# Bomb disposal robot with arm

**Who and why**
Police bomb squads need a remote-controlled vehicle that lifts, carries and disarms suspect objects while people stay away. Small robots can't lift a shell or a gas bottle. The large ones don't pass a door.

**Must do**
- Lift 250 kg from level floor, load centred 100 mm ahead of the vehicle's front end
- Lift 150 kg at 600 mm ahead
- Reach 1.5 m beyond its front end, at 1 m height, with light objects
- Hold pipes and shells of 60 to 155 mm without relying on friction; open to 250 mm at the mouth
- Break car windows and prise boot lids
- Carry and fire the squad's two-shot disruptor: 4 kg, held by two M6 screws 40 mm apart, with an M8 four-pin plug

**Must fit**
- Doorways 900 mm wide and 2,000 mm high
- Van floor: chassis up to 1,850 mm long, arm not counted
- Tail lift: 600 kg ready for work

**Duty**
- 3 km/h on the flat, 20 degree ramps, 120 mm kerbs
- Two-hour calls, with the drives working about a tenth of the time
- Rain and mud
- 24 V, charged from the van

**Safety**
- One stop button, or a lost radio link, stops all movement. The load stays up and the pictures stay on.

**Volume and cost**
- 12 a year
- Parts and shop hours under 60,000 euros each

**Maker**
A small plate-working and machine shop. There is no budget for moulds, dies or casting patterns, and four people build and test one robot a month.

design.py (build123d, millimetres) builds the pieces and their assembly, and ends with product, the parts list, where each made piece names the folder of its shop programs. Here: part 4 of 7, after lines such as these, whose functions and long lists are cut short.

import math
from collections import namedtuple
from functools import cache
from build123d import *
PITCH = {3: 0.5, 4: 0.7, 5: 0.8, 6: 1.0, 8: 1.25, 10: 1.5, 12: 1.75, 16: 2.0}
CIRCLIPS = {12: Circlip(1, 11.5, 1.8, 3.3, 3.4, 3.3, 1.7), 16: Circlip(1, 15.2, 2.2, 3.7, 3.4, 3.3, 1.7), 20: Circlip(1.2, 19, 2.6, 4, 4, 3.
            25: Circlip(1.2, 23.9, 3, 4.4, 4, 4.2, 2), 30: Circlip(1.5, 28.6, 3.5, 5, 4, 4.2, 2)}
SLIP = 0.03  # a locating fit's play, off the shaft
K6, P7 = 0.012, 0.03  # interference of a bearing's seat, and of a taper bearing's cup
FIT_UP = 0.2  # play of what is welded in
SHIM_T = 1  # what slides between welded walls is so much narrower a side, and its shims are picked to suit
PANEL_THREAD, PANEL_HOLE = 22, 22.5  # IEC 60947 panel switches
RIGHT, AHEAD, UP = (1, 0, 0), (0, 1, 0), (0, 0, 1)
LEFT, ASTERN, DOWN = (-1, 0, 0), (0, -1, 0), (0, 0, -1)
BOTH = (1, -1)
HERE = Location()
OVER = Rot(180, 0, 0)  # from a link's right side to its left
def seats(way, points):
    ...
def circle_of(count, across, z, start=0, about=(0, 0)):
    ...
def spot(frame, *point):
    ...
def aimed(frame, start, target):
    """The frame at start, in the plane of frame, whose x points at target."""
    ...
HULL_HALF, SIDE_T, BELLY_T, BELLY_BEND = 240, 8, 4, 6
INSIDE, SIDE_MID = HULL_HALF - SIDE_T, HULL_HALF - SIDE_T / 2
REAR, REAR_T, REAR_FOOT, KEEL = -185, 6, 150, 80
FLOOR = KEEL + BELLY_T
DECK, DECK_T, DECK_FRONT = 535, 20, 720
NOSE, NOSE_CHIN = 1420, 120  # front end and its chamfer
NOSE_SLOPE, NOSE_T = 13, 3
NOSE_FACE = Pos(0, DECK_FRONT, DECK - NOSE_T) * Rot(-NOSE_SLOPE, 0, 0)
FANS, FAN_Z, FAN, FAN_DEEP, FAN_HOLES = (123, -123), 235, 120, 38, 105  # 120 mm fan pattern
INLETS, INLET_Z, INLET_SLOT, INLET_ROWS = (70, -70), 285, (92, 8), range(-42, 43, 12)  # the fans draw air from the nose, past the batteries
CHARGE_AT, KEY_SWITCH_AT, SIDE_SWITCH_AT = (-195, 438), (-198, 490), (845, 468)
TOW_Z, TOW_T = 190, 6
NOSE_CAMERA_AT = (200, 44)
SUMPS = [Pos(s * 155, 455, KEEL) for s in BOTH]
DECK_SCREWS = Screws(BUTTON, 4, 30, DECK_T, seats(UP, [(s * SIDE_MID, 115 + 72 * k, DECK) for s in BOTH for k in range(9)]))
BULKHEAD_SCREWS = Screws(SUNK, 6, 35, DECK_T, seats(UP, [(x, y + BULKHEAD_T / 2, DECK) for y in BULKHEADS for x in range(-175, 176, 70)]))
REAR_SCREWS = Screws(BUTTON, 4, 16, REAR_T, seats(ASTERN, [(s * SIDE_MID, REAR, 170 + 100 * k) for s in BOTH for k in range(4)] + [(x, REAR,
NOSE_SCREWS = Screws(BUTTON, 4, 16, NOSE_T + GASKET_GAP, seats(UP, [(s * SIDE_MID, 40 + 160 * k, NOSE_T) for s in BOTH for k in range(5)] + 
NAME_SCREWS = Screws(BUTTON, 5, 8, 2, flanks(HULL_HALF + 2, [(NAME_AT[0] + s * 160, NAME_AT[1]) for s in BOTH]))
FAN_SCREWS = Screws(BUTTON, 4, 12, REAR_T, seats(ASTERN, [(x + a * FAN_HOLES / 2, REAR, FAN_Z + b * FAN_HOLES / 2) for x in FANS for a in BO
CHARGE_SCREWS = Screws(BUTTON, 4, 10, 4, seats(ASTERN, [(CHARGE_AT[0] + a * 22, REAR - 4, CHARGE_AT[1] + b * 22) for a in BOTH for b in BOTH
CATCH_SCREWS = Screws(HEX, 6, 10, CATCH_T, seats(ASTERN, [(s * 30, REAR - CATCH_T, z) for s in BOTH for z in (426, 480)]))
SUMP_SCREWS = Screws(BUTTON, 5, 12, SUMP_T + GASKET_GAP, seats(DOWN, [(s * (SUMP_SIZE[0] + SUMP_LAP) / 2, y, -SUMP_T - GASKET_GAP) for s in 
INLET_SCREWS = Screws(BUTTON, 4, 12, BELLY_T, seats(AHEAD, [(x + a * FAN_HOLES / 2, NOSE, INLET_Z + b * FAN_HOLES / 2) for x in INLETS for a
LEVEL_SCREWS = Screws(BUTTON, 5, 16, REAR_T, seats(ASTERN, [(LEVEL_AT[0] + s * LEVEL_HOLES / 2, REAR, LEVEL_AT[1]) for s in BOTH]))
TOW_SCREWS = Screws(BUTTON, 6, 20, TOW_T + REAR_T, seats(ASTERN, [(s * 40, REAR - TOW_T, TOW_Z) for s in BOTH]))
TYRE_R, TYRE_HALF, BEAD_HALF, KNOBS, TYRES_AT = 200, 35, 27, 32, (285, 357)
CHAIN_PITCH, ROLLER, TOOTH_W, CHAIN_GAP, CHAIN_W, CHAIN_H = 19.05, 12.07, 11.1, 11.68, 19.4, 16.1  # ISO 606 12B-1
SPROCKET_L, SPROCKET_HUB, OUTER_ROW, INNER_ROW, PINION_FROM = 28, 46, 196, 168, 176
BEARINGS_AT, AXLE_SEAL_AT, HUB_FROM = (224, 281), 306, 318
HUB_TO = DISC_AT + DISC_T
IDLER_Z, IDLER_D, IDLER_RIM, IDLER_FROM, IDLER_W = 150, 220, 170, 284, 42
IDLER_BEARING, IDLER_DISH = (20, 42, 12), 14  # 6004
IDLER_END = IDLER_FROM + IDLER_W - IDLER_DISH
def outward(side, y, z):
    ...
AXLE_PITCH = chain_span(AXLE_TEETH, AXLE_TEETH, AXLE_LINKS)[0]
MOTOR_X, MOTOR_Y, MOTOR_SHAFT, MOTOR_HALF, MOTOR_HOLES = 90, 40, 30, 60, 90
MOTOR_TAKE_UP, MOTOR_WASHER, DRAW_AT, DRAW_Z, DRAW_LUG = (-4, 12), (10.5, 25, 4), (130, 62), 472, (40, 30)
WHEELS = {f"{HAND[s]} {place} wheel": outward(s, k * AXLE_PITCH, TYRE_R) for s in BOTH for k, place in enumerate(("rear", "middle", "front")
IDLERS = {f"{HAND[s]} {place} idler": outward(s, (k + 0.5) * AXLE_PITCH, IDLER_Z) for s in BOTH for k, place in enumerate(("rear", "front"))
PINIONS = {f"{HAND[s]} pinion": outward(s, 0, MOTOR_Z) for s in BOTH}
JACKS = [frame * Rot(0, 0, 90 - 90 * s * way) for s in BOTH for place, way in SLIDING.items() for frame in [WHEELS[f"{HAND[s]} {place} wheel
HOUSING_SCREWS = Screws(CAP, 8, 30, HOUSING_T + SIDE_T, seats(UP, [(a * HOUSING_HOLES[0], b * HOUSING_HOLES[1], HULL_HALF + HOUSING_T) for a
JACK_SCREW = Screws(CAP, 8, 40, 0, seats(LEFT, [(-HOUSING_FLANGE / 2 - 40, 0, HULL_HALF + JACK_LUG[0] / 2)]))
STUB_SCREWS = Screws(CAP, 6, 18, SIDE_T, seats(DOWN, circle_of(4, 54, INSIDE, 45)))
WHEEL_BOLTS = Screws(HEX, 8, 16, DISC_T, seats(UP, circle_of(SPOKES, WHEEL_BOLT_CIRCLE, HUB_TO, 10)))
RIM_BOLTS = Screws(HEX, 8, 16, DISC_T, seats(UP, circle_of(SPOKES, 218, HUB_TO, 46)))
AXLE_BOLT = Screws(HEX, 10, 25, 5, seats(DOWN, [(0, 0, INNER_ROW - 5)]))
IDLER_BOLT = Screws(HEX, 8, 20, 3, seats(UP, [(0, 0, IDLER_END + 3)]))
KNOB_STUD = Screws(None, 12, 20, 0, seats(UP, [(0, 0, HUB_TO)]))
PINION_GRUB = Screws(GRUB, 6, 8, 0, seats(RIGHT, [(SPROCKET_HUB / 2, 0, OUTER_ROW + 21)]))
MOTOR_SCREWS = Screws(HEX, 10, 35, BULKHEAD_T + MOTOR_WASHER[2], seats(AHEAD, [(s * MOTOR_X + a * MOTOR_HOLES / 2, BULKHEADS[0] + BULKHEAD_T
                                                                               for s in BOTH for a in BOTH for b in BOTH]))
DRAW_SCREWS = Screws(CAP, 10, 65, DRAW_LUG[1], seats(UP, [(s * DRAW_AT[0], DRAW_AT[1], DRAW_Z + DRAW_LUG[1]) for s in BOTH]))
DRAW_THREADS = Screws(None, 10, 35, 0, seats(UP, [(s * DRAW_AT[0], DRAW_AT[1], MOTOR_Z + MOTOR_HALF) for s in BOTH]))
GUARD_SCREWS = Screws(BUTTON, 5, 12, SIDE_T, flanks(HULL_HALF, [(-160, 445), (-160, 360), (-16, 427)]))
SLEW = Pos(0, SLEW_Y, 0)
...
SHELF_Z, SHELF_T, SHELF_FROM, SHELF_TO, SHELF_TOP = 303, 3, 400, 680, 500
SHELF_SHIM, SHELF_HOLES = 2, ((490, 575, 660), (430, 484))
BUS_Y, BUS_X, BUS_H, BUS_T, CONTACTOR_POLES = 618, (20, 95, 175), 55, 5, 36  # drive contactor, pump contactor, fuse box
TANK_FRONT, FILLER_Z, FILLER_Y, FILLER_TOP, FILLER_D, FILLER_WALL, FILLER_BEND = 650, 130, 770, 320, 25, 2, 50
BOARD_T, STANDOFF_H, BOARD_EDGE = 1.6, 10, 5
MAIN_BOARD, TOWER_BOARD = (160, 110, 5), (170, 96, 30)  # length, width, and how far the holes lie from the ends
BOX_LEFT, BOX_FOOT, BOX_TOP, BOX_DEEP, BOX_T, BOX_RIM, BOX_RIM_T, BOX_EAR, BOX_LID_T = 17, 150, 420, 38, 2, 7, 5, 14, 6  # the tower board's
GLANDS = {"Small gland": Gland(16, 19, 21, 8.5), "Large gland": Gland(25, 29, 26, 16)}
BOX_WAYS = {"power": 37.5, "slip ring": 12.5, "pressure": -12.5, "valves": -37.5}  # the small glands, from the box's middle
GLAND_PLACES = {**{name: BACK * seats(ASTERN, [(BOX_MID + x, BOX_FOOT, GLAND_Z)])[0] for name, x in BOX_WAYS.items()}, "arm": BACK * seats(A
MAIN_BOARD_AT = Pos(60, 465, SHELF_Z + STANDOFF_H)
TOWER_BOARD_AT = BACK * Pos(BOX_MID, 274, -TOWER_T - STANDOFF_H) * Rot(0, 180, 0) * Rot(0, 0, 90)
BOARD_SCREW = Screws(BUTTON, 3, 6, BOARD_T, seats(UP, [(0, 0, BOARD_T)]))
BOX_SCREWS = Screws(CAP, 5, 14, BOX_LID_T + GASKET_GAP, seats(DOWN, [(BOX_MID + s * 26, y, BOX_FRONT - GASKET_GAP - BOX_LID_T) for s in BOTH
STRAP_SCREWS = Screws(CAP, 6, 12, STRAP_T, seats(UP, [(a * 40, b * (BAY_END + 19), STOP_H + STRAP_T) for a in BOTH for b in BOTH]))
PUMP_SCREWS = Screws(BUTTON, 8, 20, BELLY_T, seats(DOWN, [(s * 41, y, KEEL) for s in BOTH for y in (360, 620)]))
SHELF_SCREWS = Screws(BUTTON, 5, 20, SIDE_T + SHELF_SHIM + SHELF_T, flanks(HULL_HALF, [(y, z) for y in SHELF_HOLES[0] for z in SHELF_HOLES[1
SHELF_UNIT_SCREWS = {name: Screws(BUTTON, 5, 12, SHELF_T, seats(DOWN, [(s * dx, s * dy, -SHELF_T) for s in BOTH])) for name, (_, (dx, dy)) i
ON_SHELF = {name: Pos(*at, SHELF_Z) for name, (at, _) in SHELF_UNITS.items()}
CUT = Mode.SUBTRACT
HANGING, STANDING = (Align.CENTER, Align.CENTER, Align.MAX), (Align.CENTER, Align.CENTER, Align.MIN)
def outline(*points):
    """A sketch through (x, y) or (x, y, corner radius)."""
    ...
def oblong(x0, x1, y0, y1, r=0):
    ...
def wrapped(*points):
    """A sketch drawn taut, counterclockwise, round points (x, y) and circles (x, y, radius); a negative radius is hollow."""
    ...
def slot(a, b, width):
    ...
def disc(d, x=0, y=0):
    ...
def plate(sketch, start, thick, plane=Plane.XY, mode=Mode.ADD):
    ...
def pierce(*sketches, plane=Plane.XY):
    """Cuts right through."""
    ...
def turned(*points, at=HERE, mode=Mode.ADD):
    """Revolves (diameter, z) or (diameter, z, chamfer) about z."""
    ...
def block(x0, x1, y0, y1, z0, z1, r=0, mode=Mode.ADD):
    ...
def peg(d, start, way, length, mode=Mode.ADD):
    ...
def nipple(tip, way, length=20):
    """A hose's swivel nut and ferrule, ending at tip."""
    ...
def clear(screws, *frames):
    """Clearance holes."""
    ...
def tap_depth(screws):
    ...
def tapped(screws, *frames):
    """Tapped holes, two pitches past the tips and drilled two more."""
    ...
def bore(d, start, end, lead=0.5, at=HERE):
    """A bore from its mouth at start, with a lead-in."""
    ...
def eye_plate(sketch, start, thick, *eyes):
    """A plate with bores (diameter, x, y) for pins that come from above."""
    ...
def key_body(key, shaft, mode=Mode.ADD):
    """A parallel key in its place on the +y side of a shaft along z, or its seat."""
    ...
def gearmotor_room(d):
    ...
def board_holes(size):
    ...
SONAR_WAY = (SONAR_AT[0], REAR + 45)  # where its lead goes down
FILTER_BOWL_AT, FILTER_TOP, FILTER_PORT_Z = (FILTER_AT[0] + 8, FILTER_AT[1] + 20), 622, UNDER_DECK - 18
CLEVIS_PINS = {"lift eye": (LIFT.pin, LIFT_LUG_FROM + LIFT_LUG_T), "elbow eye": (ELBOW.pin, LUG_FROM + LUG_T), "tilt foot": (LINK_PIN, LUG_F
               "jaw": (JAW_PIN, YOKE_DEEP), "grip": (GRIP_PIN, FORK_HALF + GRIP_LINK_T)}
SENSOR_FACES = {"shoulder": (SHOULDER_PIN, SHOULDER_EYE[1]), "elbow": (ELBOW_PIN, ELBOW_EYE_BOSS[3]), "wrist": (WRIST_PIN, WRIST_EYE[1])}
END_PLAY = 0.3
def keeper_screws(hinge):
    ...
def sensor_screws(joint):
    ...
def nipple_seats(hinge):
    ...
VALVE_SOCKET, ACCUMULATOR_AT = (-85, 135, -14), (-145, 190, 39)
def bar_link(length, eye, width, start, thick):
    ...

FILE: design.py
def make_wrist_crown():
    with BuildPart() as part:
        block(CROWN_AT, CROWN_AT + CROWN_T, -35, WRIST_FRONT, -WRIST_IN, WRIST_IN)
    return part.part


def make_wrist_horn():
    with BuildPart() as part:
        eye_plate(wrapped((CROWN_AT, -25), (CROWN_AT, WRIST_FRONT), (*HORN_AT, 23)), LUG_FROM, LUG_T, (LINK_PIN, *HORN_AT))
    return part.part


def make_wrist_front():
    with BuildPart() as part:
        block(-WRIST_IN, WRIST_IN, WRIST_FRONT - WRIST_SKIN, WRIST_FRONT, CROWN_AT + CROWN_T, WRIST_END)
        pierce(disc(24, *HAND_CAMERA_GLAND), plane=Plane.XZ)
        clear(HAND_CAMERA_SCREWS)
    return part.part


def make_wrist_rail():
    with BuildPart() as part:
        block(-WRIST_IN, WRIST_IN, WRIST_REAR + WRIST_SKIN, WRIST_REAR + WRIST_SKIN + RAIL_T, LID_FROM, LID_FROM + RAIL_W)
        tapped(WRIST_LID_SCREWS)
    return part.part


def make_wrist_lid():
    with BuildPart() as part:
        plate(oblong(0.5 - WRIST_IN, WRIST_IN - 0.5, LID_FROM, WRIST_END, 2), -WRIST_REAR - WRIST_SKIN, WRIST_SKIN, Plane.XZ)
        clear(WRIST_LID_SCREWS)
    return part.part


def make_hand_camera():
    (x, z), face, middle = HAND_CAMERA_GLAND, 305, WRIST_FRONT + 48
    with BuildPart() as part:
        plate(outline((WRIST_FRONT, 135), (WRIST_FRONT + 60, 135, 8), (WRIST_FRONT + 95, 158, 8), (WRIST_FRONT + 95, face, 6), (WRIST_FRONT, face)), -60, 120, Plane.YZ)
        block(x - 7, x + 7, WRIST_FRONT - 18, WRIST_FRONT, z - 7, z + 7)  # angled gland
        peg(34, (0, middle + 10, face), DOWN, 6, CUT)  # lens
        block(-14, 14, middle - 28, middle - 18, face - 2, face, 3, CUT)  # infrared window
        for a in BOTH:
            for b in BOTH:
                peg(9, (a * 40, middle + 10 + b * 10, face), DOWN, 2, CUT)  # lamps
        tapped(HAND_CAMERA_SCREWS)
    return part.part

def make_roll_housing():
    d, w = ROLL_BEARING.outer - P7, ROLL_BEARING.width
    with BuildPart() as part:
        block(-ROLL_HALF, ROLL_HALF, WRIST_REAR + WRIST_SKIN, WRIST_FRONT - WRIST_SKIN - SHIM_T, ROLL_BLOCK, WRIST_END, 6)
        plate(disc(ROLL_BOSS), ROLL_FROM, ROLL_BLOCK - ROLL_FROM)
        bore(d, ROLL_FROM, ROLL_CONES[0] + w)
        bore(d, WRIST_END, ROLL_CONES[1] - w)
        pierce(disc(d - 8))
        for screws in (ROLL_SCREWS, WRIST_LID_SCREWS, ROLL_MOTOR_SCREWS):
            tapped(screws)
    return part.part


def make_roll_shim():
    with BuildPart() as part:
        plate(oblong(WRIST_REAR + 10, WRIST_FRONT - 10, ROLL_BLOCK, WRIST_END, 2), ROLL_HALF, SHIM_T, Plane.YZ)
        clear(ROLL_SCREWS)
    return part.part


ROLL_THREAD, ROLL_PITCH = (ROLL_FROM + 3, ROLL_CONES[0]), 1.5  # M40 x 1.5 for the GUK nut


def make_roll_shaft():
    d, tip, (start, end) = ROLL_BEARING.bore, ROLL_FROM - 42, ROLL_THREAD
    with BuildPart() as part:
        turned((0, tip), (ROLL_END - SLIP, tip, 1), (ROLL_END - SLIP, start), (d, start, 1.2), (d, end), (d - 2.4, end), (d - 2.4, end + 3), (d + K6, end + 3), (d + K6, ROLL_CONES[1]),
               (ROLL_SEAL[0], ROLL_CONES[1], 1), (ROLL_SEAL[0], WRIST_END + 2), (NECK_D, WRIST_END + 2, 1), (NECK_D, FLANGE_AT - 20), (FLANGE_D, FLANGE_AT - 18), (FLANGE_D, FLANGE_AT, 0.5),
               (FLANGE_PILOT, FLANGE_AT, 0.5), (FLANGE_PILOT, FLANGE_AT - 30), (24, FLANGE_AT - 30), (24, FLANGE_AT - 34), (0, FLANGE_AT - 41.2))
        key_body(ROLL_KEY, ROLL_END, CUT)
        tapped(FLANGE_SCREWS)
    return part.part


def make_roll_nut():
    with BuildPart() as part:
        turned((ROLL_BEARING.bore, 0), (58, 0), (58, ROLL_NUT - 3), (50, ROLL_NUT), (ROLL_BEARING.bore, ROLL_NUT))
        with PolarLocations(29, 4):
            Box(5, 6, 2 * ROLL_NUT, mode=CUT)
    return part.part


def make_roll_motor():
    with BuildPart() as part:
        turned((0, 0), (ROLL_BOSS, 0), (ROLL_BOSS, 8), (72, 8), (72, 92), (62, 92), (62, 152), (54, 152), (54, 178, 2), (0, 178))  # gearhead, motor, brake and encoder
        turned((62, 0), (ROLL_BEARING.outer - P7 - SLIP, 0), (ROLL_BEARING.outer - P7 - SLIP, -3, 0.5), (62, -3))
        block(30, 56, -11, 11, 10, 36)  # terminal box
        gearmotor_room(ROLL_END)
        clear(ROLL_MOTOR_SCREWS, Pos(0, 0, ROLL_FROM) * Rot(0, 180, 0))
    return part.part


# ======================================================================== gripper
GRIP_ROOM = (FLANGE_AT + FLANGE_T, YOKE_FROM - 28)
GRIP_PORTS = {"right": (512, 54, 0), "left": (512, -54, 0)}


def make_grip_barrel():
    with BuildPart() as part:
        turned((0, FLANGE_AT - 4), (FLANGE_PILOT - SLIP, FLANGE_AT - 4, 0.5), (FLANGE_PILOT - SLIP, FLANGE_AT), (FLANGE_D, FLANGE_AT), (FLANGE_D, GRIP_ROOM[0], 1), (GRIP_TUBE, GRIP_ROOM[0]),
               (GRIP_TUBE, YOKE_FROM, 1), (GRIP_ROD + 0.1, YOKE_FROM), (GRIP_ROD + 0.1, GRIP_ROOM[1]), (GRIP_BORE, GRIP_ROOM[1]), (GRIP_BORE, GRIP_ROOM[0]), (0, GRIP_ROOM[0]), at=Rot(0, 90, 0))
        for x, y, z in GRIP_PORTS.values():
            nipple((x, y, z), (0, y, 0), 24)
        clear(FLANGE_SCREWS, GRIPPER.inverse() * ROLL)
        tapped(YOKE_SCREWS)
    return part.part


def make_grip_rod():
    tail, piston = GRIP_ROOM[0] + 2, GRIP_ROOM[1] - GRIP_ROOM[0] - GRIP_STROKE
    with BuildPart() as part:
        turned((0, tail), (GRIP_BORE - 0.1, tail), (GRIP_BORE - 0.1, tail + piston), (GRIP_ROD, tail + piston), (GRIP_ROD, CROSSHEAD_FROM), (ROD_THREAD.size, CROSSHEAD_FROM),
               (ROD_THREAD.size, CROSSHEAD_FROM + ROD_THREAD.length, 1), (0, CROSSHEAD_FROM + ROD_THREAD.length), at=Rot(0, 90, 0))
    return part.part


def make_yoke():
    with BuildPart() as part:
        eye_plate(oblong(YOKE_FROM, YOKE_TO, -YOKE_HALF, YOKE_HALF, YOKE_R), -YOKE_DEEP, 2 * YOKE_DEEP, *[(JAW_PIN, JAW_AT[0], s * JAW_AT[1]) for s in BOTH])
        pierce(*[oblong(s * YOKE_SLOT, s * 2 * YOKE_HALF, -FORK_HALF, FORK_HALF, FORK_R) for s in BOTH], plane=Plane.YZ)
        peg(GRIP_ROD + 2, (YOKE_FROM, 0, 0), RIGHT, YOKE_TO - YOKE_FROM, CUT)
        clear(YOKE_SCREWS)
        with Locations(*YOKE_SCREWS.seats):
            Cylinder(YOKE_COUNTERBORE / 2, 10, align=STANDING, mode=CUT)
    return part.part


def make_crosshead():
    x, y = CROSSHEAD_PIN_AT
    with BuildPart() as part:
        block(CROSSHEAD_FROM, CROSSHEAD_TO, -y - 14, y + 14, -JAW_T / 2, JAW_T / 2, 12)
        pierce(*[disc(LINERS[GRIP_PIN][0], x, s * y) for s in BOTH])
        tapped(ROD_THREAD)
    return part.part


def make_grip_link():
    return bar_link(GRIP_LINK_L, GRIP_PIN, 26, FORK_HALF, GRIP_LINK_T)


def jaw_blank():
    (rear, front), foot, bed = HOOKS, HOOK_H + SEAT_DEEP, SEAT_DEEP + PAD_T
    eye_plate(wrapped((*JAW_AT, 21), (655, 48), (730, SEAT_DEEP), (TIPS, SEAT_DEEP), (TIPS - 4, 22, 4), (640, 58, 40)), -JAW_T / 2, JAW_T, (LINERS[JAW_PIN][0], *JAW_AT), (LINERS[GRIP_PIN][0], *JAW_LINK_AT))
    plate(outline((rear - foot, SEAT_DEEP), (rear, -HOOK_H, 3), (rear + foot, SEAT_DEEP)), -JAW_T / 2, JAW_T)
    plate(outline((front - foot, SEAT_DEEP), (front, -HOOK_H, 3), (front + HOOK_H, 0), (TIPS, 0), (TIPS, SEAT_DEEP)), -JAW_T / 2, JAW_T)  # the flat tips pinch small things
    pierce(oblong(SEAT_AT - PAD_HALF - FIT_UP, SEAT_AT + PAD_HALF + FIT_UP, 0, bed))


def make_jaw():
    with BuildPart() as part:
        jaw_blank()
        for x in HOOKS:
            peg(HOOK_RELIEF, (x, 0, HOOK_PLAY), DOWN, JAW_T, CUT)
        tapped(PAD_SCREWS)
        tapped(TOOL_SCREWS)
    return part.part


def make_jaw_pad():
    with BuildPart() as part:
        block(SEAT_AT - PAD_HALF, SEAT_AT + PAD_HALF, SEAT_DEEP, SEAT_DEEP + PAD_T, -JAW_T / 2, JAW_T / 2)
        pierce(*[Pos(x, SEAT_DEEP) * outline((-PAD_GROOVE, 0), (PAD_GROOVE, 0), (0, PAD_GROOVE)) for x in PAD_GROOVES])
        clear(PAD_SCREWS)
    return part.part


def make_disruptor_clamp():
    with BuildPart() as part:
        plate(slot((0, -BARREL_APART / 2), (0, BARREL_APART / 2), 70), -24, 48, Plane(TOOL))
        block(SEAT_AT - 55, 950, 10, 38, JAW_T / 2, JAW_T / 2 + TOOL_SCREWS.grip, 5)  # tang
        peg(10, spot(TOOL, *FIRING_SOCKET), AHEAD, 10)
        pierce(*[disc(BARREL_D, 0, s * BARREL_APART / 2) for s in BOTH], plane=Plane(TOOL))
        clear(TOOL_SCREWS)
    return part.part


def make_disruptor_barrel():
    half = BARREL_L / 2
    with BuildPart() as part:
        turned((0, -half), (BARREL_D + 6, -half, 5), (BARREL_D + 6, 30 - half), (BARREL_D, 30 - half), (BARREL_D, half - 105), (BARREL_D + 6, half - 105), (BARREL_D + 6, half, 4), (0, half))
    return part.part


# ======================================================================== parts list: what each piece is, and the body and place of each copy
PIECES, PLACES = {}, {}
# 42CrMo4 is bought quenched and tempered; socket screws are 10.9 and hexagon screws 8.8, and those without a lock nut take medium threadlocker
SHEET_AL, BAR_AL, STEEL, SHAFT_STEEL = "aluminium 5052-H32", "aluminium 6061-T6", "structural steel S355", "alloy steel 42CrMo4"
STAINLESS, BRONZE, WEAR_STEEL, HARD_AL, ACETAL, FOAM = "stainless steel 304", "phosphor bronze", "wear steel 450 HB", "aluminium 7075-T6", "acetal (POM)", "foam"
NAVY, SOOT, PALE, GREY = "#232b45 paint", "#1d1f26 paint", "#d4d7dd paint", "#8f9094 paint"
BRIGHT, ZINC, CHROME, DARK, ALLOY, BLACK = "stainless steel", "zinc steel", "chrome", "blackened steel", "aluminium", "black plastic"


def on(body, *places):
    return [(body, place) for place in places or [HERE]]


def each(frames, *places):
    return [(body, frame * place) for body, frame in frames.items() for place in places or [HERE]]


def pair(frame, start, thick):
    """A plate drawn on the right of its link, and its twin on the left."""
    return frame, frame * Pos(0, 0, -2 * start - thick)


def ends(frame, at=(0, 0)):
    return frame * Pos(*at), frame * Pos(*at) * OVER


def thread(d, start, end, male=False, pitch=None):
    return {"male": male, "d": d, "pitch": pitch or PITCH[d], "from": list(start), "to": list(end)}


def threads_of(screws, frame=HERE, keep=slice(None)):
    return [thread(screws.size, spot(frame * seat, 0, 0, -screws.grip), spot(frame * seat, 0, 0, -tap_depth(screws))) for seat in screws.seats[keep]]


def made(name, material, finish, places, **more):
    PIECES[name], PLACES[name] = {"folder": name.lower().replace(" ", "_"), "material": material, "finish": finish, **more}, places


def bought(name, what, material, finish, grams, places, **more):
    PIECES[name], PLACES[name] = {"bought": what, "material": material, "finish": finish, "grams": grams, **more}, places


def screwed(name, screws, places):
    PIECES[name], PLACES[name] = {"bought": f"{screws.kind} M{screws.size}x{screws.length}", "finish": ZINC}, [(body, frame * seat) for body, frame in places for seat in screws.seats]


def nutted(name, screws, on_screws):
    PIECES[name], PLACES[name] = {"bought": f"ISO7040 M{screws.size}"}, [(body, seat * Pos(0, 0, -screws.grip) * OVER) for body, seat in PLACES[on_screws]]


def ball_bearing(name, what, grams, places):
    for ring, share, where in (("inner", 0.45, places[0]), ("outer", 0.55, places[1])):
        bought(f"{name} {ring} ring", what, "bearing steel", "steel", round(share * grams), where)


def circlip(name, clevis, on_pins, sides=(HERE,)):
    pin, half = CLEVIS_PINS[clevis]
    thick, groove = CIRCLIPS[pin][:2]
    bought(name, f"shaft circlip DIN 471 {pin} x {thick:g}, groove {groove:g} x {thick + 0.1:g}", "spring steel", DARK, round(pin ** 2 / 300, 1),
           [(body, place * side * Pos(0, 0, -half - END_PLAY - thick)) for body, place in PLACES[on_pins] for side in sides], flexible=True)


def liner(name, pin, places):
    outer, length = LINERS[pin]
    bought(name, f"wrapped composite bush {pin} x {outer} x {length}", "mild steel strip with sintered bronze and PTFE lining", "tin-plated steel", round(0.0059 * (outer ** 2 - pin ** 2) * length, 1), places)


def up(z):
    return Pos(0, 0, z)


HULL = on("hull")
ON_REAR = lambda x, z: Pos(x, REAR, z) * Rot(90, 0, 0)
ON_SIDE = {s: outward(s, *SIDE_SWITCH_AT) for s in BOTH}
BATTERY_BAY = Pos(0, BATTERY_Y, FLOOR)
panel_thread = lambda start, end: [thread(PANEL_THREAD, (0, 0, start), (0, 0, end), True, 1.5)]

# ---- hull
made("Hull side", SHEET_AL, NAVY, on("hull", HERE, Pos(-HULL_HALF - INSIDE, 0, 0)))
made("Belly", SHEET_AL, NAVY, HULL)
made("Rear bulkhead", SHEET_AL, NAVY, HULL)
made("Front bulkhead", SHEET_AL, NAVY, HULL)
made("Battery stop", BAR_AL, NAVY, on("hull", BATTERY_BAY, BATTERY_BAY * Rot(0, 0, 180)))
made("Battery guide", BAR_AL, NAVY, PLACES["Battery stop"])
made("Nose ledge", BAR_AL, NAVY, on("hull", NOSE_FACE))
made("Jack lug", BAR_AL, NAVY, on("hull", *JACKS))
made("Draw lug", BAR_AL, NAVY, on("hull", HERE, Pos(-2 * DRAW_AT[0], 0)))
made("Deck", BAR_AL, NAVY, HULL)
made("Rear plate", SHEET_AL, NAVY, HULL)
made("Rear stiffener", BAR_AL, NAVY, HULL)
made("Belly cover", SHEET_AL, NAVY, on("hull", *SUMPS))
made("Belly gasket", FOAM, "black rubber", PLACES["Belly cover"])
screwed("Belly cover screw", SUMP_SCREWS, PLACES["Belly cover"])
made("Nose cover", SHEET_AL, NAVY, on("hull", NOSE_FACE))
made("Nose gasket", FOAM, "black rubber", PLACES["Nose cover"])
made("Name plate", STAINLESS, BRIGHT, on("hull", HERE, Pos(-2 * HULL_HALF - 2, 0, 0)))
made("Switch plate", STAINLESS, BRIGHT, on("hull", *[ON_SIDE[s] * up(HULL_HALF) for s in BOTH]))
made("Catch plate", STAINLESS, BRIGHT, HULL)
made("Type plate", SHEET_AL, "dark grey aluminium", HULL)
made("Tow bar", STAINLESS, BRIGHT, HULL)
bought("Tow ring", "welded round ring 8 x 40, stainless", STAINLESS, BRIGHT, 60, on("hull", Pos(0, REAR - TOW_T - 4, TOW_Z - 4) * Rot(-25, 0, 0)))
bought("Fan", "axial fan 120 x 120 x 38, 24 V 7 W, 185 m3/h", "PBT", BLACK, 260, on("hull", *[Pos(x, REAR + REAR_T, FAN_Z) * Rot(-90, 0, 0) for x in FANS]),
       threads=[thread(4, (x, y, 0), (x, y, 10)) for x, y, _ in circle_of(4, FAN_HOLES * math.sqrt(2), 0, 45)])
bought("Inlet filter", "fan filter 120 x 120 with mat and M4 inserts, IP54", "PA6", BLACK, 55, on("hull", *[Pos(x, NOSE - BELLY_T, INLET_Z) * Rot(90, 0, 0) for x in INLETS]), threads=PIECES["Fan"]["threads"])
screwed("Inlet screw", INLET_SCREWS, HULL)
bought("Inclinometer", "two-axis inclinometer 24 V, 45 degrees each way, two outputs 0 to 10 V, IP67", "aluminium", "black paint", 110, HULL, threads=threads_of(LEVEL_SCREWS))
screwed("Inclinometer screw", LEVEL_SCREWS, HULL)
bought("Charge socket", "flanged charging socket 24 V 16 A with spring lid, IP67", "PA6", "#2a4fc0 plastic", 90, on("hull", ON_REAR(*CHARGE_AT)))
bought("Key switch", "key switch 22 mm, 1 NO, 24 V 3 A, IP65", "zinc", "chrome", 80, on("hull", ON_REAR(*KEY_SWITCH_AT)), threads=panel_thread(0, -16))
bought("Stop button", "emergency stop button 22 mm, 40 mm head, twist release, 1 NC 24 V 3 A", "PA6", "#c0281e plastic", 60, on("hull", ON_SIDE[-1] * up(HULL_HALF + 2)), threads=panel_thread(0, -22))
bought("Isolator", "battery isolator switch 24 V 400 A, 22 mm neck", "PA6", BLACK, 280, on("hull", ON_SIDE[1] * up(INSIDE)), threads=panel_thread(0, 20))
bought("Nose camera", "ball drive camera 24 V 2 W, IP67, M22 stud", "aluminium", "black paint", 140, on("hull", NOSE_FACE * Pos(*NOSE_CAMERA_AT, NOSE_T)), threads=panel_thread(0, -12))
bought("Panel nut", "panel nut M22 x 1.5", "brass", "nickel", 9, on("hull", ON_REAR(*KEY_SWITCH_AT) * up(-REAR_T) * OVER, ON_SIDE[-1] * up(INSIDE) * OVER, ON_SIDE[1] * up(HULL_HALF + 2), NOSE_FACE * Pos(*NOSE_CAMERA_AT) * OVER),
       threads=[thread(PANEL_THREAD, (0, 0, 0), (0, 0, 5), pitch=1.5)])
screwed("Deck screw", DECK_SCREWS, HULL)
screwed("Bulkhead screw", BULKHEAD_SCREWS, HULL)
screwed("Rear screw", REAR_SCREWS, HULL)
screwed("Nose screw", NOSE_SCREWS, on("hull", NOSE_FACE))
screwed("Name screw", NAME_SCREWS, HULL)
screwed("Fan screw", FAN_SCREWS, HULL)
screwed("Socket screw", CHARGE_SCREWS, HULL)
screwed("Catch screw", CATCH_SCREWS, HULL)
screwed("Tow screw", TOW_SCREWS, HULL)
nutted("Tow nut", TOW_SCREWS, "Tow screw")

# ---- running gear
AXLE_SEATS = [("hull", frame) for frame in WHEELS.values()]
fixed = lambda places: [("hull", place) for _, place in places]
row = lambda *words: {body: frame for body, frame in WHEELS.items() if body.split()[1] in words}
chain_at = lambda k, z: [outward(1, k * AXLE_PITCH, TYRE_R) * up(s * (z + TOOTH_W / 2)) for s in BOTH]
sprockets = lambda place, z, way: [(body, frame * up(z) * Rot(0, 0, 90 - 90 * s * way)) for s, (body, frame) in zip(BOTH, row(place).items())]  # way: 1 if the chain runs ahead
TWIN_WHEEL, TRAVEL_MOTOR = "twin wheel: cast rim 10 inch with two knobby tyres 2.50-10 and tubes", "right-angle gear motor 24 V 2.2 kW 3000 rpm, gearbox 25:1, spring brake, encoder"
made("Axle housing", BAR_AL, NAVY, AXLE_SEATS)
screwed("Housing screw", HOUSING_SCREWS, AXLE_SEATS)
made("Nut strip", STEEL, ZINC, fixed(each(WHEELS, HERE, Rot(0, 0, 180))))
screwed("Jack screw", JACK_SCREW, PLACES["Jack lug"])
ball_bearing("Axle bearing", "double-row ball bearing 4207-2RS, 35 x 72 x 23", 400, (each(WHEELS, *map(up, BEARINGS_AT)), fixed(each(WHEELS, *map(up, BEARINGS_AT)))))
bought("Axle seal", "shaft seal 42 x 72 x 8, NBR", "rubber NBR", "black rubber", 30, fixed(each(WHEELS, up(AXLE_SEAL_AT))))
made("Axle", SHAFT_STEEL, DARK, each(WHEELS))
made("Bearing spacer", STEEL, DARK, each(WHEELS))
made("Sprocket spacer", STEEL, DARK, each(row("front")))
made("Axle washer", STEEL, ZINC, each(WHEELS))
screwed("Axle bolt", AXLE_BOLT, each(WHEELS))
bought("Axle sprocket", "sprocket 12B-1, 25 teeth, hexagon bore 30", "steel C45", "steel", 1230,
       sprockets("middle", OUTER_ROW, 1) + sprockets("front", OUTER_ROW, -1) + sprockets("rear", INNER_ROW, 1) + sprockets("middle", INNER_ROW, -1))
bought("Bull sprocket", "sprocket 12B-1, 33 teeth, hexagon bore 30", "steel C45", "steel", 1750, each(row("rear"), up(OUTER_ROW)))
bought("Motor sprocket", "sprocket 12B-1, 11 teeth, bore 30, keyway 8", "steel C45", "steel", 470, each(PINIONS, up(OUTER_ROW)),
       threads=[thread(PINION_GRUB.size, *[(d / 2, 0, PINION_GRUB.seats[0].position.Z - OUTER_ROW) for d in (SPROCKET_HUB, MOTOR_SHAFT)])])
bought("Motor key", "parallel key DIN 6885 A 8 x 7 x 45", "steel C45", "steel", 19, each(PINIONS))
screwed("Sprocket set screw", PINION_GRUB, each(PINIONS))
bought("Axle chain", "roller chain 12B-1, simplex, 90 pitches", "steel", "grey steel", 2060, on("hull", *chain_at(0, INNER_ROW), *chain_at(1, OUTER_ROW)))
bought("Motor chain", "roller chain 12B-1, simplex, 44 pitches", "steel", "grey steel", 1005, on("hull", *[place * Rot(0, 0, 90) for place in chain_at(0, OUTER_ROW)]))
bought("Right travel motor", TRAVEL_MOTOR, "aluminium", "dark grey paint", 16500, HULL, threads=threads_of(MOTOR_SCREWS, keep=slice(4)) + threads_of(DRAW_THREADS, keep=slice(1)))
bought("Left travel motor", TRAVEL_MOTOR, "aluminium", "dark grey paint", 16500, HULL, threads=threads_of(MOTOR_SCREWS, keep=slice(4, 8)) + threads_of(DRAW_THREADS, keep=slice(1, 2)))
bought("Travel shaft", TRAVEL_MOTOR, "steel", "steel", 460, each(PINIONS))
screwed("Motor screw", MOTOR_SCREWS, HULL)
bought("Motor washer", "thick washer DIN 7349 10.5 x 25 x 4", "steel", ZINC, 12, PLACES["Motor screw"])
screwed("Draw screw", DRAW_SCREWS, HULL)
made("Right chain guard", SHEET_AL, ALLOY, HULL)
made("Left chain guard", SHEET_AL, ALLOY, HULL)
screwed("Guard screw", GUARD_SCREWS, HULL)
made("Hub", STEEL, SOOT, each(WHEELS))
made("Hub star", STEEL, SOOT, each(WHEELS))
made("Wheel disc", BAR_AL, PALE, each(WHEELS))
bought("Rim", TWIN_WHEEL, "aluminium A356", PALE, 1600, each(WHEELS), threads=threads_of(RIM_BOLTS))
bought("Tyre", TWIN_WHEEL, "rubber NR", "#3b3a36 rubber", 1700, each(WHEELS, *map(up, TYRES_AT)))
screwed("Wheel bolt", WHEEL_BOLTS, each(WHEELS))
screwed("Rim bolt", RIM_BOLTS, each(WHEELS))
bought("Wheel knob", "star knob 54 with stud M12 x 20 and locking patch", "PA6", BLACK, 80, each(WHEELS), threads=[thread(12, (0, 0, HUB_TO), (0, 0, HUB_TO - KNOB_STUD.length), True)])
made("Idler stub", HARD_AL, ALLOY, fixed(each(IDLERS)))
screwed("Stub screw", STUB_SCREWS, PLACES["Idler stub"])
IDLER_RACES = each(IDLERS, up(IDLER_FROM), up(IDLER_END - IDLER_BEARING[2]))
ball_bearing("Idler bearing", "ball bearing 6004-2RS, 20 x 42 x 12", 69, (fixed(IDLER_RACES), IDLER_RACES))
made("Idler wheel", BAR_AL, GREY, each(IDLERS))
bought("Idler tread", "solid rubber tyre band 220 x 42, bore 170", "rubber NR", "#45443f rubber", 720, each(IDLERS))
made("Idler washer", STEEL, DARK, PLACES["Idler stub"])
screwed("Idler bolt", IDLER_BOLT, PLACES["Idler stub"])

# ---- slew drive
SLEW_GEARBOX = "enclosed slewing gearbox 60:1, hardened hourglass worm in grease, 1.5 kN m out, 13 kN m tilting, IP66"
SLEW_MOTOR = "gear motor 24 V 600 W 3000 rpm, planetary 20:1, hollow output, spring brake, encoder"
UNION = "rotary union, 2 oil passages 210 bar, with slip ring 2 x 20 A and 10 x 3 A, and absolute CAN encoder"
bought("Slew housing", SLEW_GEARBOX, "ductile iron", "dark grey paint", 12500, on("hull", SLEW), threads=threads_of(RING_SCREWS) + threads_of(SLEW_MOTOR_SCREWS, SLEW.inverse() * WORM))
bought("Slew inner ring", SLEW_GEARBOX, "bearing steel", "ground steel", 9500, on("tower", SLEWED), threads=threads_of(FOOT_SCREWS))
screwed("Ring screw", RING_SCREWS, on("hull", SLEW))
made("Turret hub", BAR_AL, "dark grey aluminium", on("tower", SLEWED))
bought("Slew seal", "shaft seal 210 x 240 x 15, NBR", "rubber NBR", "black rubber", 210, on("hull", SLEW * up(DECK - SLEW_SEAL[2])))
bought("Worm", SLEW_GEARBOX, "case-hardened steel", "ground steel", 1800, on("worm", WORM))
bought("Worm key", "parallel key DIN 6885 A 6 x 6 x 22", "steel C45", "steel", 6, on("worm", WORM))
bought("Slew motor", SLEW_MOTOR, "steel", "black paint", 4600, on("hull", WORM * up(BLOCK_TO)))
bought("Slew motor output", SLEW_MOTOR, "steel", "steel", 300, on("worm", WORM * up(BLOCK_TO)))
screwed("Slew motor screw", SLEW_MOTOR_SCREWS, on("hull", WORM))
bought("Union rotor", UNION, "steel", "steel", 2400, on("tower", SLEWED))
bought("Union stator", UNION, "aluminium", ALLOY, 1200, on("hull", SLEW), threads=threads_of(STAY_SCREWS, keep=slice(2, 4)))
screwed("Union screw", UNION_SCREWS, on("tower", SLEWED))
made("Union stay", STEEL, ZINC, on("hull", SLEW))
screwed("Stay screw", STAY_SCREWS, on("hull", SLEW))

# ---- supply and electrics
stud = lambda y: [thread(8, (0, y, BUS_H), (0, y, BUS_H + 16), True)]
bought("Battery", "sealed lead-acid AGM battery 12 V 120 Ah, M8 posts", "lead-acid", "dark grey plastic", 33000, on("hull", *BATTERIES))
made("Battery strap", SHEET_AL, ALLOY, on("hull", BATTERY_BAY))
made("Battery cushion", FOAM, "black rubber", PLACES["Battery stop"])
made("Battery lining", FOAM, "black rubber", on("hull", *[BATTERY_BAY * Rot(0, 0, turn + half) * Pos(0, y) for turn, y in ((0, BAY_END), (-90, BATTERY_SIZE[0] + BAY_PLAY)) for half in (0, 180)]))
screwed("Strap screw", STRAP_SCREWS, on("hull", BATTERY_BAY))
bought("Power pack", "hydraulic power pack: motor 24 V 1.5 kW, gear pump 4.2 L/min, check, unloading and relief valves 180 bar, tank 6 L, filled", "steel", "dark grey paint", 15500, HULL, threads=threads_of(PUMP_SCREWS))
screwed("Pump screw", PUMP_SCREWS, HULL)
made("Filler pipe", STAINLESS, BRIGHT, HULL)
bought("Dipstick", "push-in oil filler plug with dipstick, for a 21 mm bore", "PA6", "yellow plastic", 18, on("hull", Pos(0, FILLER_Y, FILLER_TOP)))
made("Shelf", SHEET_AL, ALLOY, HULL)
made("Shelf shim", SHEET_AL, ALLOY, on("hull", HERE, Pos(SHELF_SHIM - 2 * INSIDE, 0)))
screwed("Shelf screw", SHELF_SCREWS, HULL)
nutted("Shelf nut", SHELF_SCREWS, "Shelf screw")
bought("Motor drive", "DC motor controller 24 V, 2 x 150 A and 60 A, with encoder inputs, brake outputs and CAN", "aluminium", "black paint", 1900, on("hull", ON_SHELF["drive"]), threads=threads_of(SHELF_UNIT_SCREWS["drive"]))
bought("Contactor", "sealed DC contactor 300 A, coil 24 V 0.4 A", "PBT", BLACK, 430, on("hull", ON_SHELF["drive contactor"], ON_SHELF["pump contactor"]), threads=threads_of(SHELF_UNIT_SCREWS["drive contactor"]) + stud(CONTACTOR_POLES / 2))
bought("Fuse box", "fuse box 32 V: main fuse 350 A, three blade fuses 15 A", "PBT", BLACK, 300, on("hull", ON_SHELF["fuses"]), threads=threads_of(SHELF_UNIT_SCREWS["fuses"]) + stud(0))
bought("Pump fuse", "MEGA fuse 125 A 32 V in its holder, M8 studs", "PBT", BLACK, 90, on("hull", ON_SHELF["pump fuse"]), threads=threads_of(SHELF_UNIT_SCREWS["pump fuse"]))
screwed("Shelf unit screw", SHELF_UNIT_SCREWS["drive"]._replace(seats=[ON_SHELF[name] * seat for name, screws in SHELF_UNIT_SCREWS.items() for seat in screws.seats]), HULL)
made("Bus bar", "copper", "copper", HULL)
PIECES["Bus nut"], PLACES["Bus nut"] = {"bought": "ISO7040 M8"}, on("hull", *[Pos(x, BUS_Y, SHELF_Z + BUS_H + BUS_T) for x in BUS_X])
made("Main board", "FR4", "green", on("hull", MAIN_BOARD_AT))
made("Tower board", "FR4", "green", on("tower", TOWER_BOARD_AT))
BOARD_POSTS = each({"hull": MAIN_BOARD_AT}, *[Pos(*at) for at in board_holes(MAIN_BOARD)]) + each({"tower": TOWER_BOARD_AT}, *[Pos(*at) for at in board_holes(TOWER_BOARD)])
bought("Standoff", "hexagon standoff M3 x 10, male-female", "brass", "nickel", 2, BOARD_POSTS, threads=[thread(3, (0, 0, 0), (0, 0, -7)), thread(3, (0, 0, -STANDOFF_H), (0, 0, -STANDOFF_H - 5), True)])
screwed("Board screw", BOARD_SCREW, BOARD_POSTS)

# ---- tray and mast
AERIAL, REAR_LAMP, FILTER, DOME = "whip aerial on a loading coil, M16 base", "work lamp 24 V 20 W on a foot, screw terminals", "pressure filter 210 bar", "pan-tilt-zoom dome camera 24 V 12 W, screw terminals"

CLAMP_FRAMES = [aimed(up(z), MAST_AT, (*HOOP_AT, z)) for z in CLAMPS_AT]
made("Tray", STAINLESS, BRIGHT, HULL)
screwed("Tray screw", TRAY_SCREWS, HULL)
made("Tray tab", STAINLESS, BRIGHT, on("hull", HERE, Pos(-2 * HULL_HALF - TRAY_TAB_T, 0)))
screwed("Tab screw", TAB_SCREWS, HULL)
bought("Tray knob", "knurled knob 32 with stud M6 x 14", "PA6", BLACK, 14, on("hull", *TRAY_KNOBS.seats), threads=[thread(TRAY_KNOBS.size, (0, 0, 0), (0, 0, -TRAY_KNOBS.length), True)])
nutted("Tray knob nut", TRAY_KNOBS, "Tray knob")
bought("Radio", "control and video radio 24 V 15 W, IP66", "aluminium", "#8b857a paint", 1300, HULL,
       threads=threads_of(TRAY_UNIT_SCREWS["radio"]) + [thread(16, (*AERIAL_AT, TRAY_FLOOR + RADIO_SIZE[2]), (*AERIAL_AT, TRAY_FLOOR + RADIO_SIZE[2] - 14), pitch=1)])
bought("Aerial base", AERIAL, "aluminium", ALLOY, 280, on("hull", Pos(*AERIAL_AT, TRAY_FLOOR + RADIO_SIZE[2])), threads=[thread(16, (0, 0, 0), (0, 0, -12), True, 1)])
bought("Aerial whip", AERIAL, "steel", DARK, 90, PLACES["Aerial base"])
bought("Rear lamp", REAR_LAMP, "aluminium", "black paint", 420, HULL, threads=threads_of(TRAY_UNIT_SCREWS["lamp"]))
bought("Rear lamp lens", REAR_LAMP, "PC", "#c9ced8 plastic", 50, HULL)
bought("Sonar", "ultrasonic range sensor 24 V, twin transducer, IP67", "ABS", BLACK, 30, HULL, threads=threads_of(SONAR_SCREWS))
screwed("Sonar screw", SONAR_SCREWS, HULL)
bought("Filter block", FILTER, "aluminium", "grey steel", 1700, HULL,
       threads=threads_of(TRAY_UNIT_SCREWS["filter"]) + [thread(30, (*FILTER_BOWL_AT, FILTER_TOP), (*FILTER_BOWL_AT, FILTER_TOP - 16), pitch=1.5)])
bought("Filter bowl", FILTER, "steel", "brass", 350, on("hull", Pos(*FILTER_BOWL_AT, FILTER_TOP)), threads=[thread(30, (0, 0, 0), (0, 0, -12), True, 1.5)])
screwed("Tray unit screw", TRAY_UNIT_SCREWS["radio"]._replace(seats=[seat for screws in TRAY_UNIT_SCREWS.values() for seat in screws.seats]), HULL)
made("Mast", BAR_AL, NAVY, on("hull", TO_DOME))
bought("Tray grommet", "sealing grommet IP67 for cables of 3 to 5 mm, for a 14 mm hole in 2 mm", "rubber EPDM", "black rubber", 1, on("hull", Pos(*SONAR_WAY, TRAY_FLOOR)), flexible=True)
bought("Mast grommet", "grommet, bore 10, for a 14 mm hole in 7 mm", "rubber EPDM", "black rubber", 1, on("hull", TO_DOME * Pos(MAST_D / 2, 0, DOME_LEAD_Z) * Rot(0, 90, 0)), flexible=True)
made("Mast foot", BAR_AL, NAVY, HULL)
made("Mast head", BAR_AL, NAVY, HULL)
screwed("Mast screw", MAST_SCREWS, HULL)
bought("Dome camera", DOME, "aluminium", NAVY, 900, HULL, threads=threads_of(DOME_SCREWS))
bought("Dome", DOME, "PC", "#121316 plastic", 500, on("hull", Pos(*DOME_AT)))
screwed("Dome screw", DOME_SCREWS, HULL)
made("Hoop", STAINLESS, BRIGHT, on("hull", Pos(*HOOP_AT)))
bought("Hoop plug", "tube end plug for 20 x 2", "PE", "grey plastic", 2, on("hull", Pos(*HOOP_AT, HOOP_FOOT) * OVER, Pos(*HOOP_AT, HOOP_END) * Pos(-2 * HOOP_BEND, 0) * OVER))
made("Hoop clamp", BAR_AL, ALLOY, on("hull", *CLAMP_FRAMES))
screwed("Clamp screw", CLAMP_SCREWS, PLACES["Hoop clamp"])

# ---- tower
made("Tower foot", STEEL, NAVY, on("tower", SLEWED))
screwed("Foot screw", FOOT_SCREWS, on("tower", SLEWED))
made("Tower right side", STEEL, NAVY, on("tower", TOWER))
made("Tower left side", STEEL, NAVY, on("tower", TOWER))
made("Tower back", STEEL, NAVY, on("tower", BACK))
made("Tower apron", STEEL, NAVY, on("tower", TOWER))
made("Box wall", STEEL, NAVY, on("tower", BACK))
made("Box rim", STEEL, NAVY, on("tower", BACK))
made("Box gasket", FOAM, "black rubber", on("tower", BACK))
made("Box lid", SHEET_AL, NAVY, on("tower", BACK))
screwed("Box screw", BOX_SCREWS, on("tower", BACK))
for name, gland in GLANDS.items():
    places = on("tower", *[place for way, place in GLAND_PLACES.items() if (way in BOX_WAYS) == (name == "Small gland")])
    bought(name, f"cable gland M{gland.thread} x 1.5, IP68, its seal bored for each cable", "brass", "nickel", round(gland.thread ** 2 / 11), places, threads=[thread(gland.thread, (0, 0, 0), (0, 0, -8), True, 1.5)])
    bought(f"{name} nut", f"gland lock nut M{gland.thread} x 1.5", "brass", "nickel", round(gland.thread ** 2 / 100), [(body, place * up(-BOX_T) * OVER) for body, place in places],
           threads=[thread(gland.thread, (0, 0, 0), (0, 0, 3), pitch=1.5)])
made("Cover rail", STEEL, NAVY, on("tower", FRONT, FRONT * Pos(RAIL_W - 2 * TOWER_IN, 0)))
made("Lift lug", STEEL, NAVY, on("tower", *pair(TOWER, LIFT_LUG_FROM, LIFT_LUG_T)))
made("Collar", STEEL, NAVY, on("tower", TOWER))
made("Collar skirt", STEEL, NAVY, on("tower", TOWER))
made("Head cheek", STEEL, NAVY, on("tower", *pair(TOWER, HEAD_IN, HEAD_T)))
made("Head back", STEEL, NAVY, on("tower", TOWER))
made("Head web", STEEL, NAVY, on("tower", TOWER))
made("Head bar", STEEL, NAVY, on("tower", TOWER))
made("Tower boss", STEEL, NAVY, on("tower", *ends(TOWER, SHOULDER_AT)))
made("Shoulder bush", BRONZE, "bronze", PLACES["Tower boss"])
made("Tower cover", SHEET_AL, NAVY, on("tower", FRONT))
screwed("Cover screw", COVER_SCREWS, on("tower", FRONT))
made("Lift foot pin", SHAFT_STEEL, ZINC, on("tower", TOWER * Pos(*LIFT_FOOT)))
made("Pin plate", STEEL, ZINC, on("tower", *ends(TOWER, LIFT_FOOT)))
screwed("Pin plate screw", PIN_PLATE_SCREWS, PLACES["Pin plate"])
made("Grease lid", STEEL, ZINC, on("tower", TOWER))
screwed("Grease lid screw", LID_SCREW, on("tower", TOWER))
nutted("Grease lid nut", LID_SCREW, "Grease lid screw")
bought("Valve bank", "proportional valve bank, four 4/3 sections, 24 V 0.8 A, 210 bar, port reliefs, G1/8 ports", "aluminium", "black paint", 4200, on("tower", BACK),
       threads=threads_of(VALVE_SCREWS) + [thread(18, ACCUMULATOR_AT, Vector(ACCUMULATOR_AT) - (0, 16, 0), pitch=1.5)])
screwed("Valve screw", VALVE_SCREWS, on("tower", BACK))
bought("Accumulator", "diaphragm accumulator 0.32 L, 210 bar, M18 x 1.5", "steel", "#30333b paint", 1400, on("tower", BACK * seats(AHEAD, [ACCUMULATOR_AT])[0]), threads=[thread(18, (0, 0, 0), (0, 0, -14), True, 1.5)])

# ---- boom
made("Boom cheek", STEEL, NAVY, on("boom", *pair(BOOM, BOOM_IN, CHEEK_T)))
made("Boom back", STEEL, NAVY, on("boom", BOOM))
made("Boom lever", STEEL, NAVY, on("boom", *pair(BOOM, LIFT_LUG_FROM, LIFT_LUG_T)))
made("Boom diaphragm", STEEL, NAVY, on("boom", BOOM))
made("Boom lug", STEEL, NAVY, on("boom", *pair(BOOM, LUG_FROM, LUG_T)))
made("Boom web", STEEL, NAVY, on("boom", BOOM))
made("Boom chin", STEEL, NAVY, on("boom", BOOM))
made("Boom shoulder boss", STEEL, NAVY, on("boom", *ends(BOOM)))
made("Boom elbow boss", STEEL, NAVY, on("boom", *ends(BOOM, (BOOM_L, 0))))
made("Boom ram boss", STEEL, NAVY, on("boom", *ends(BOOM, ELBOW_FOOT)))
made("Boom cover", STEEL, NAVY, on("boom", BOOM))
screwed("Boom cover screw", BELLY_SCREWS, on("boom", BOOM))
made("Boom shim", STAINLESS, BRIGHT, on("boom", *pair(BOOM, BOOM_IN - SHIM_T, SHIM_T)))
made("Rub strip", STAINLESS, BRIGHT, on("boom", *pair(BOOM, BOOM_IN - RUB_T, RUB_T)))
screwed("Rub screw", RUB_SCREWS, on("boom", BOOM))
made("Boom hatch", SHEET_AL, ALLOY, on("boom", BOOM * ROOF))
screwed("Hatch screw", HATCH_SCREWS, on("boom", BOOM * ROOF))
made("Boom strip", SHEET_AL, ALLOY, on("boom", BOOM * ROOF))
screwed("Strip screw", STRIP_SCREWS, on("boom", BOOM * ROOF))
made("Shoulder pin", SHAFT_STEEL, ZINC, on("boom", BOOM))
made("Elbow pin", SHAFT_STEEL, ZINC, on("boom", BOOM * Pos(BOOM_L, 0)))
made("Ram foot pin", SHAFT_STEEL, ZINC, on("boom", BOOM * Pos(*ELBOW_FOOT)))
screwed("Shoulder keeper", keeper_screws("shoulder"), PLACES["Shoulder pin"])
screwed("Elbow keeper", keeper_screws("elbow"), PLACES["Elbow pin"])
screwed("Ram foot keeper", keeper_screws("ram foot"), PLACES["Ram foot pin"])
made("Lift eye pin", SHAFT_STEEL, ZINC, on("boom", BOOM * Pos(*LIFT_EYE)))
circlip("Lift eye circlip", "lift eye", "Lift eye pin")

# ---- forearm
made("Forearm right cheek", STEEL, SOOT, on("forearm", FOREARM))
made("Forearm left cheek", STEEL, SOOT, on("forearm", FOREARM))
made("Forearm back", STEEL, SOOT, on("forearm", FOREARM))
made("Forearm belly", STEEL, SOOT, on("forearm", FOREARM))
made("Forearm wall", STEEL, SOOT, on("forearm", FOREARM))
made("Forearm lug", STEEL, SOOT, on("forearm", *pair(FOREARM, LUG_FROM, LUG_T)))
made("Forearm elbow boss", STEEL, SOOT, on("forearm", *ends(FOREARM)))
made("Forearm wrist boss", STEEL, SOOT, on("forearm", *ends(FOREARM, (FOREARM_L, 0))))
made("Rocker boss", STEEL, SOOT, on("forearm", *ends(FOREARM, ROCKER_AT)))
made("Elbow bush", BRONZE, "bronze", PLACES["Forearm elbow boss"])
made("Wrist bush", BRONZE, "bronze", PLACES["Forearm wrist boss"])
made("Elbow eye pin", SHAFT_STEEL, ZINC, on("forearm", FOREARM * Pos(*ELBOW_EYE)))
circlip("Elbow eye circlip", "elbow eye", "Elbow eye pin")
made("Tilt foot pin", SHAFT_STEEL, ZINC, on("forearm", FOREARM * Pos(*TILT_FOOT)))
circlip("Tilt foot circlip", "tilt foot", "Tilt foot pin")
made("Rocker pin", SHAFT_STEEL, CHROME, on("forearm", FOREARM * Pos(*ROCKER_AT)))
screwed("Rocker keeper", keeper_screws("rocker"), PLACES["Rocker pin"])
made("Rocker", WEAR_STEEL, SOOT, on("rocker", *pair(ROCKER, LUG_FROM, LUG_T)))
made("Rocker hub", STEEL, SOOT, on("rocker", ROCKER))
liner("Rocker bush", ROCKER_PIN, on("rocker", *[side * up(LUG_FROM + LUG_T - 1 - LINERS[ROCKER_PIN][1]) for side in ends(ROCKER)]))
made("Wrist link", WEAR_STEEL, SOOT, on("wrist link", *ends(LINK)))
liner("Link bush", LINK_PIN, [(body, side * Pos(x, 0, LINK_FROM)) for body, side in PLACES["Wrist link"] for x in (0, LINK_L)])
made("Link pin", SHAFT_STEEL, CHROME, on("rocker", LINK) + on("wrist", LINK * Pos(LINK_L, 0)))
circlip("Link circlip", "link", "Link pin", (HERE, OVER))
made("Claw", WEAR_STEEL, "#3a3c42 paint", on("forearm", FOREARM))
made("Claw spacer", BAR_AL, SOOT, on("forearm", FOREARM))
made("Claw backing", STEEL, SOOT, on("forearm", FOREARM))
screwed("Claw screw", CLAW_SCREWS, on("forearm", FOREARM))
bought("Work lamp", "ball spot lamp 24 V 10 W on an elbow arm, screw terminals", "aluminium", "#dcdcdc paint", 450, on("forearm", FOREARM))
screwed("Work lamp screw", WORK_LAMP_SCREWS, on("forearm", FOREARM))
bought("Arm camera", "bullet camera 24 V 3 W on a yoke, IP67", "aluminium", "#c8c8c8 paint", 600, on("forearm", FOREARM))
screwed("Arm camera screw", ARM_CAMERA_SCREWS, on("forearm", FOREARM))

# ---- cylinders and angle sensors
for name, ram, barrel_grams, rod_grams in (("lift", LIFT, 7700, 5140), ("elbow", ELBOW, 4500, 2830), ("wrist", TILT, 3900, 1600)):
    what = f"hydraulic cylinder {ram.bore}/{ram.rod} x {ram.stroke}, closed centres {ram.closed}, greasable eye ends for {ram.pin} mm pins, counterbalance valves, 250 bar"
    bought(f"{name.title()} barrel", what, "steel", SOOT, barrel_grams, on(f"{name} barrel", BARRELS[name]))
    bought(f"{name.title()} rod", what, "steel, hard chromed", CHROME, rod_grams, on(f"{name} rod", BARRELS[name] * Pos(RAM_SPANS[name], 0)))
PIECES["Lift barrel"]["threads"] = threads_of(GAUGE_PORTS)
bought("Pressure sensor", "pressure transducer 250 bar, 5 V ratiometric, M10 port, M8 socket, IP67", STAINLESS, BRIGHT, 45, on("lift barrel", *[BARRELS["lift"] * seat for seat in GAUGE_PORTS.seats]),
       threads=[thread(GAUGE_PORTS.size, (0, 0, 0), (0, 0, -GAUGE_PORTS.length), True)])
for name, housing, turning in (("shoulder", PLACES["Tower boss"][0], "boom"), ("elbow", PLACES["Forearm elbow boss"][0], "boom"), ("wrist", PLACES["Forearm wrist boss"][0], "wrist")):
    what = f"hollow-shaft Hall angle sensor, bore {SENSOR_FACES[name][0]}, 5 V, IP67"
    bought(f"{name.title()} sensor", what, "PBT", BLACK, 45, [housing])
    bought(f"{name.title()} sensor rotor", what, ACETAL, "grey plastic", 10, on(turning, housing[1]))
screwed("Sensor screw", sensor_screws("wrist")._replace(seats=[HERE]), [(body, place * seat) for name in SENSOR_FACES for body, place in PLACES[f"{name.title()} sensor"] for seat in sensor_screws(name).seats])

# ---- wrist and roll
ROLL_MOTOR, ROLL_MOTOR_AT = "gear motor 24 V 120 W 3000 rpm, planetary 600:1, hollow output, spring brake, multi-turn absolute encoder RS-485", ROLL * up(ROLL_FROM) * Rot(0, 180, 0)
made("Wrist right cheek", STEEL, SOOT, on("wrist", WRIST))
made("Wrist left cheek", STEEL, SOOT, on("wrist", WRIST))
made("Wrist crown", STEEL, SOOT, on("wrist", WRIST))
made("Wrist horn", STEEL, SOOT, on("wrist", *pair(WRIST, LUG_FROM, LUG_T)))
made("Wrist front", STEEL, SOOT, on("wrist", ROLL))
made("Wrist rail", STEEL, SOOT, on("wrist", ROLL))
made("Wrist boss", STEEL, SOOT, on("wrist", *ends(WRIST)))
made("Wrist pin", SHAFT_STEEL, ZINC, on("wrist", WRIST))
screwed("Wrist keeper", keeper_screws("wrist"), PLACES["Wrist pin"])
bought("Grease nipple", "flush grease nipple DIN 3405 A M6 x 1", "steel", ZINC, 2, [(body, place * seat) for name in BUSHES for body, place in PLACES[f"{name.title()} pin"] for seat in nipple_seats(name)],
       threads=[thread(NIPPLE_THREAD, (0, 0, 0), (0, 0, -6), True)])
made("Wrist lid", SHEET_AL, SOOT, on("wrist", ROLL))
screwed("Wrist lid screw", WRIST_LID_SCREWS, on("wrist", ROLL))
bought("Hand camera", "zoom camera 24 V 6 W with four LEDs and infrared emitter, IP67", "aluminium", GREY, 1300, on("wrist", ROLL), threads=threads_of(HAND_CAMERA_SCREWS))
screwed("Hand camera screw", HAND_CAMERA_SCREWS, on("wrist", ROLL))
made("Roll housing", BAR_AL, "black aluminium", on("wrist", ROLL))
made("Roll shim", STAINLESS, BRIGHT, on("wrist", ROLL, ROLL * Pos(-ROLL_HALF - WRIST_IN, 0)))
screwed("Roll housing screw", ROLL_SCREWS, on("wrist", ROLL))
made("Roll shaft", SHAFT_STEEL, ZINC, on("gripper", ROLL), threads=[thread(ROLL_BEARING.bore, *[(0, 0, z) for z in ROLL_THREAD], True, ROLL_PITCH)])
bought("Roll bearing cone", "taper roller bearing 32008, 40 x 68 x 19", "bearing steel 100Cr6", "ground steel", 181,
       on("gripper", ROLL * up(ROLL_CONES[0] + ROLL_BEARING.width) * OVER, ROLL * up(ROLL_CONES[1] - ROLL_BEARING.width)))
bought("Roll bearing cup", "taper roller bearing 32008, 40 x 68 x 19", "bearing steel 100Cr6", "ground steel", 89, [("wrist", place) for _, place in PLACES["Roll bearing cone"]])
bought("Roll seal", "shaft seal 50 x 68 x 8, NBR", "rubber NBR", "black rubber", 20, on("wrist", ROLL * up(WRIST_END - ROLL_SEAL[2] - 1)))
bought("Roll nut", "self-locking slotted nut GUK M40 x 1.5", "steel", "steel", 85, on("gripper", ROLL * up(ROLL_CONES[0] - ROLL_NUT)), threads=[thread(ROLL_BEARING.bore, (0, 0, 0), (0, 0, ROLL_NUT), pitch=ROLL_PITCH)])
bought("Roll key", "parallel key DIN 6885 A 8 x 7 x 36", "steel C45", "steel", 15, on("gripper", ROLL))
bought("Roll motor", ROLL_MOTOR, "steel", "black paint", 2700, on("wrist", ROLL_MOTOR_AT))
bought("Roll motor output", ROLL_MOTOR, "steel", "steel", 300, on("gripper", ROLL_MOTOR_AT))
screwed("Roll motor screw", ROLL_MOTOR_SCREWS, on("wrist", ROLL))
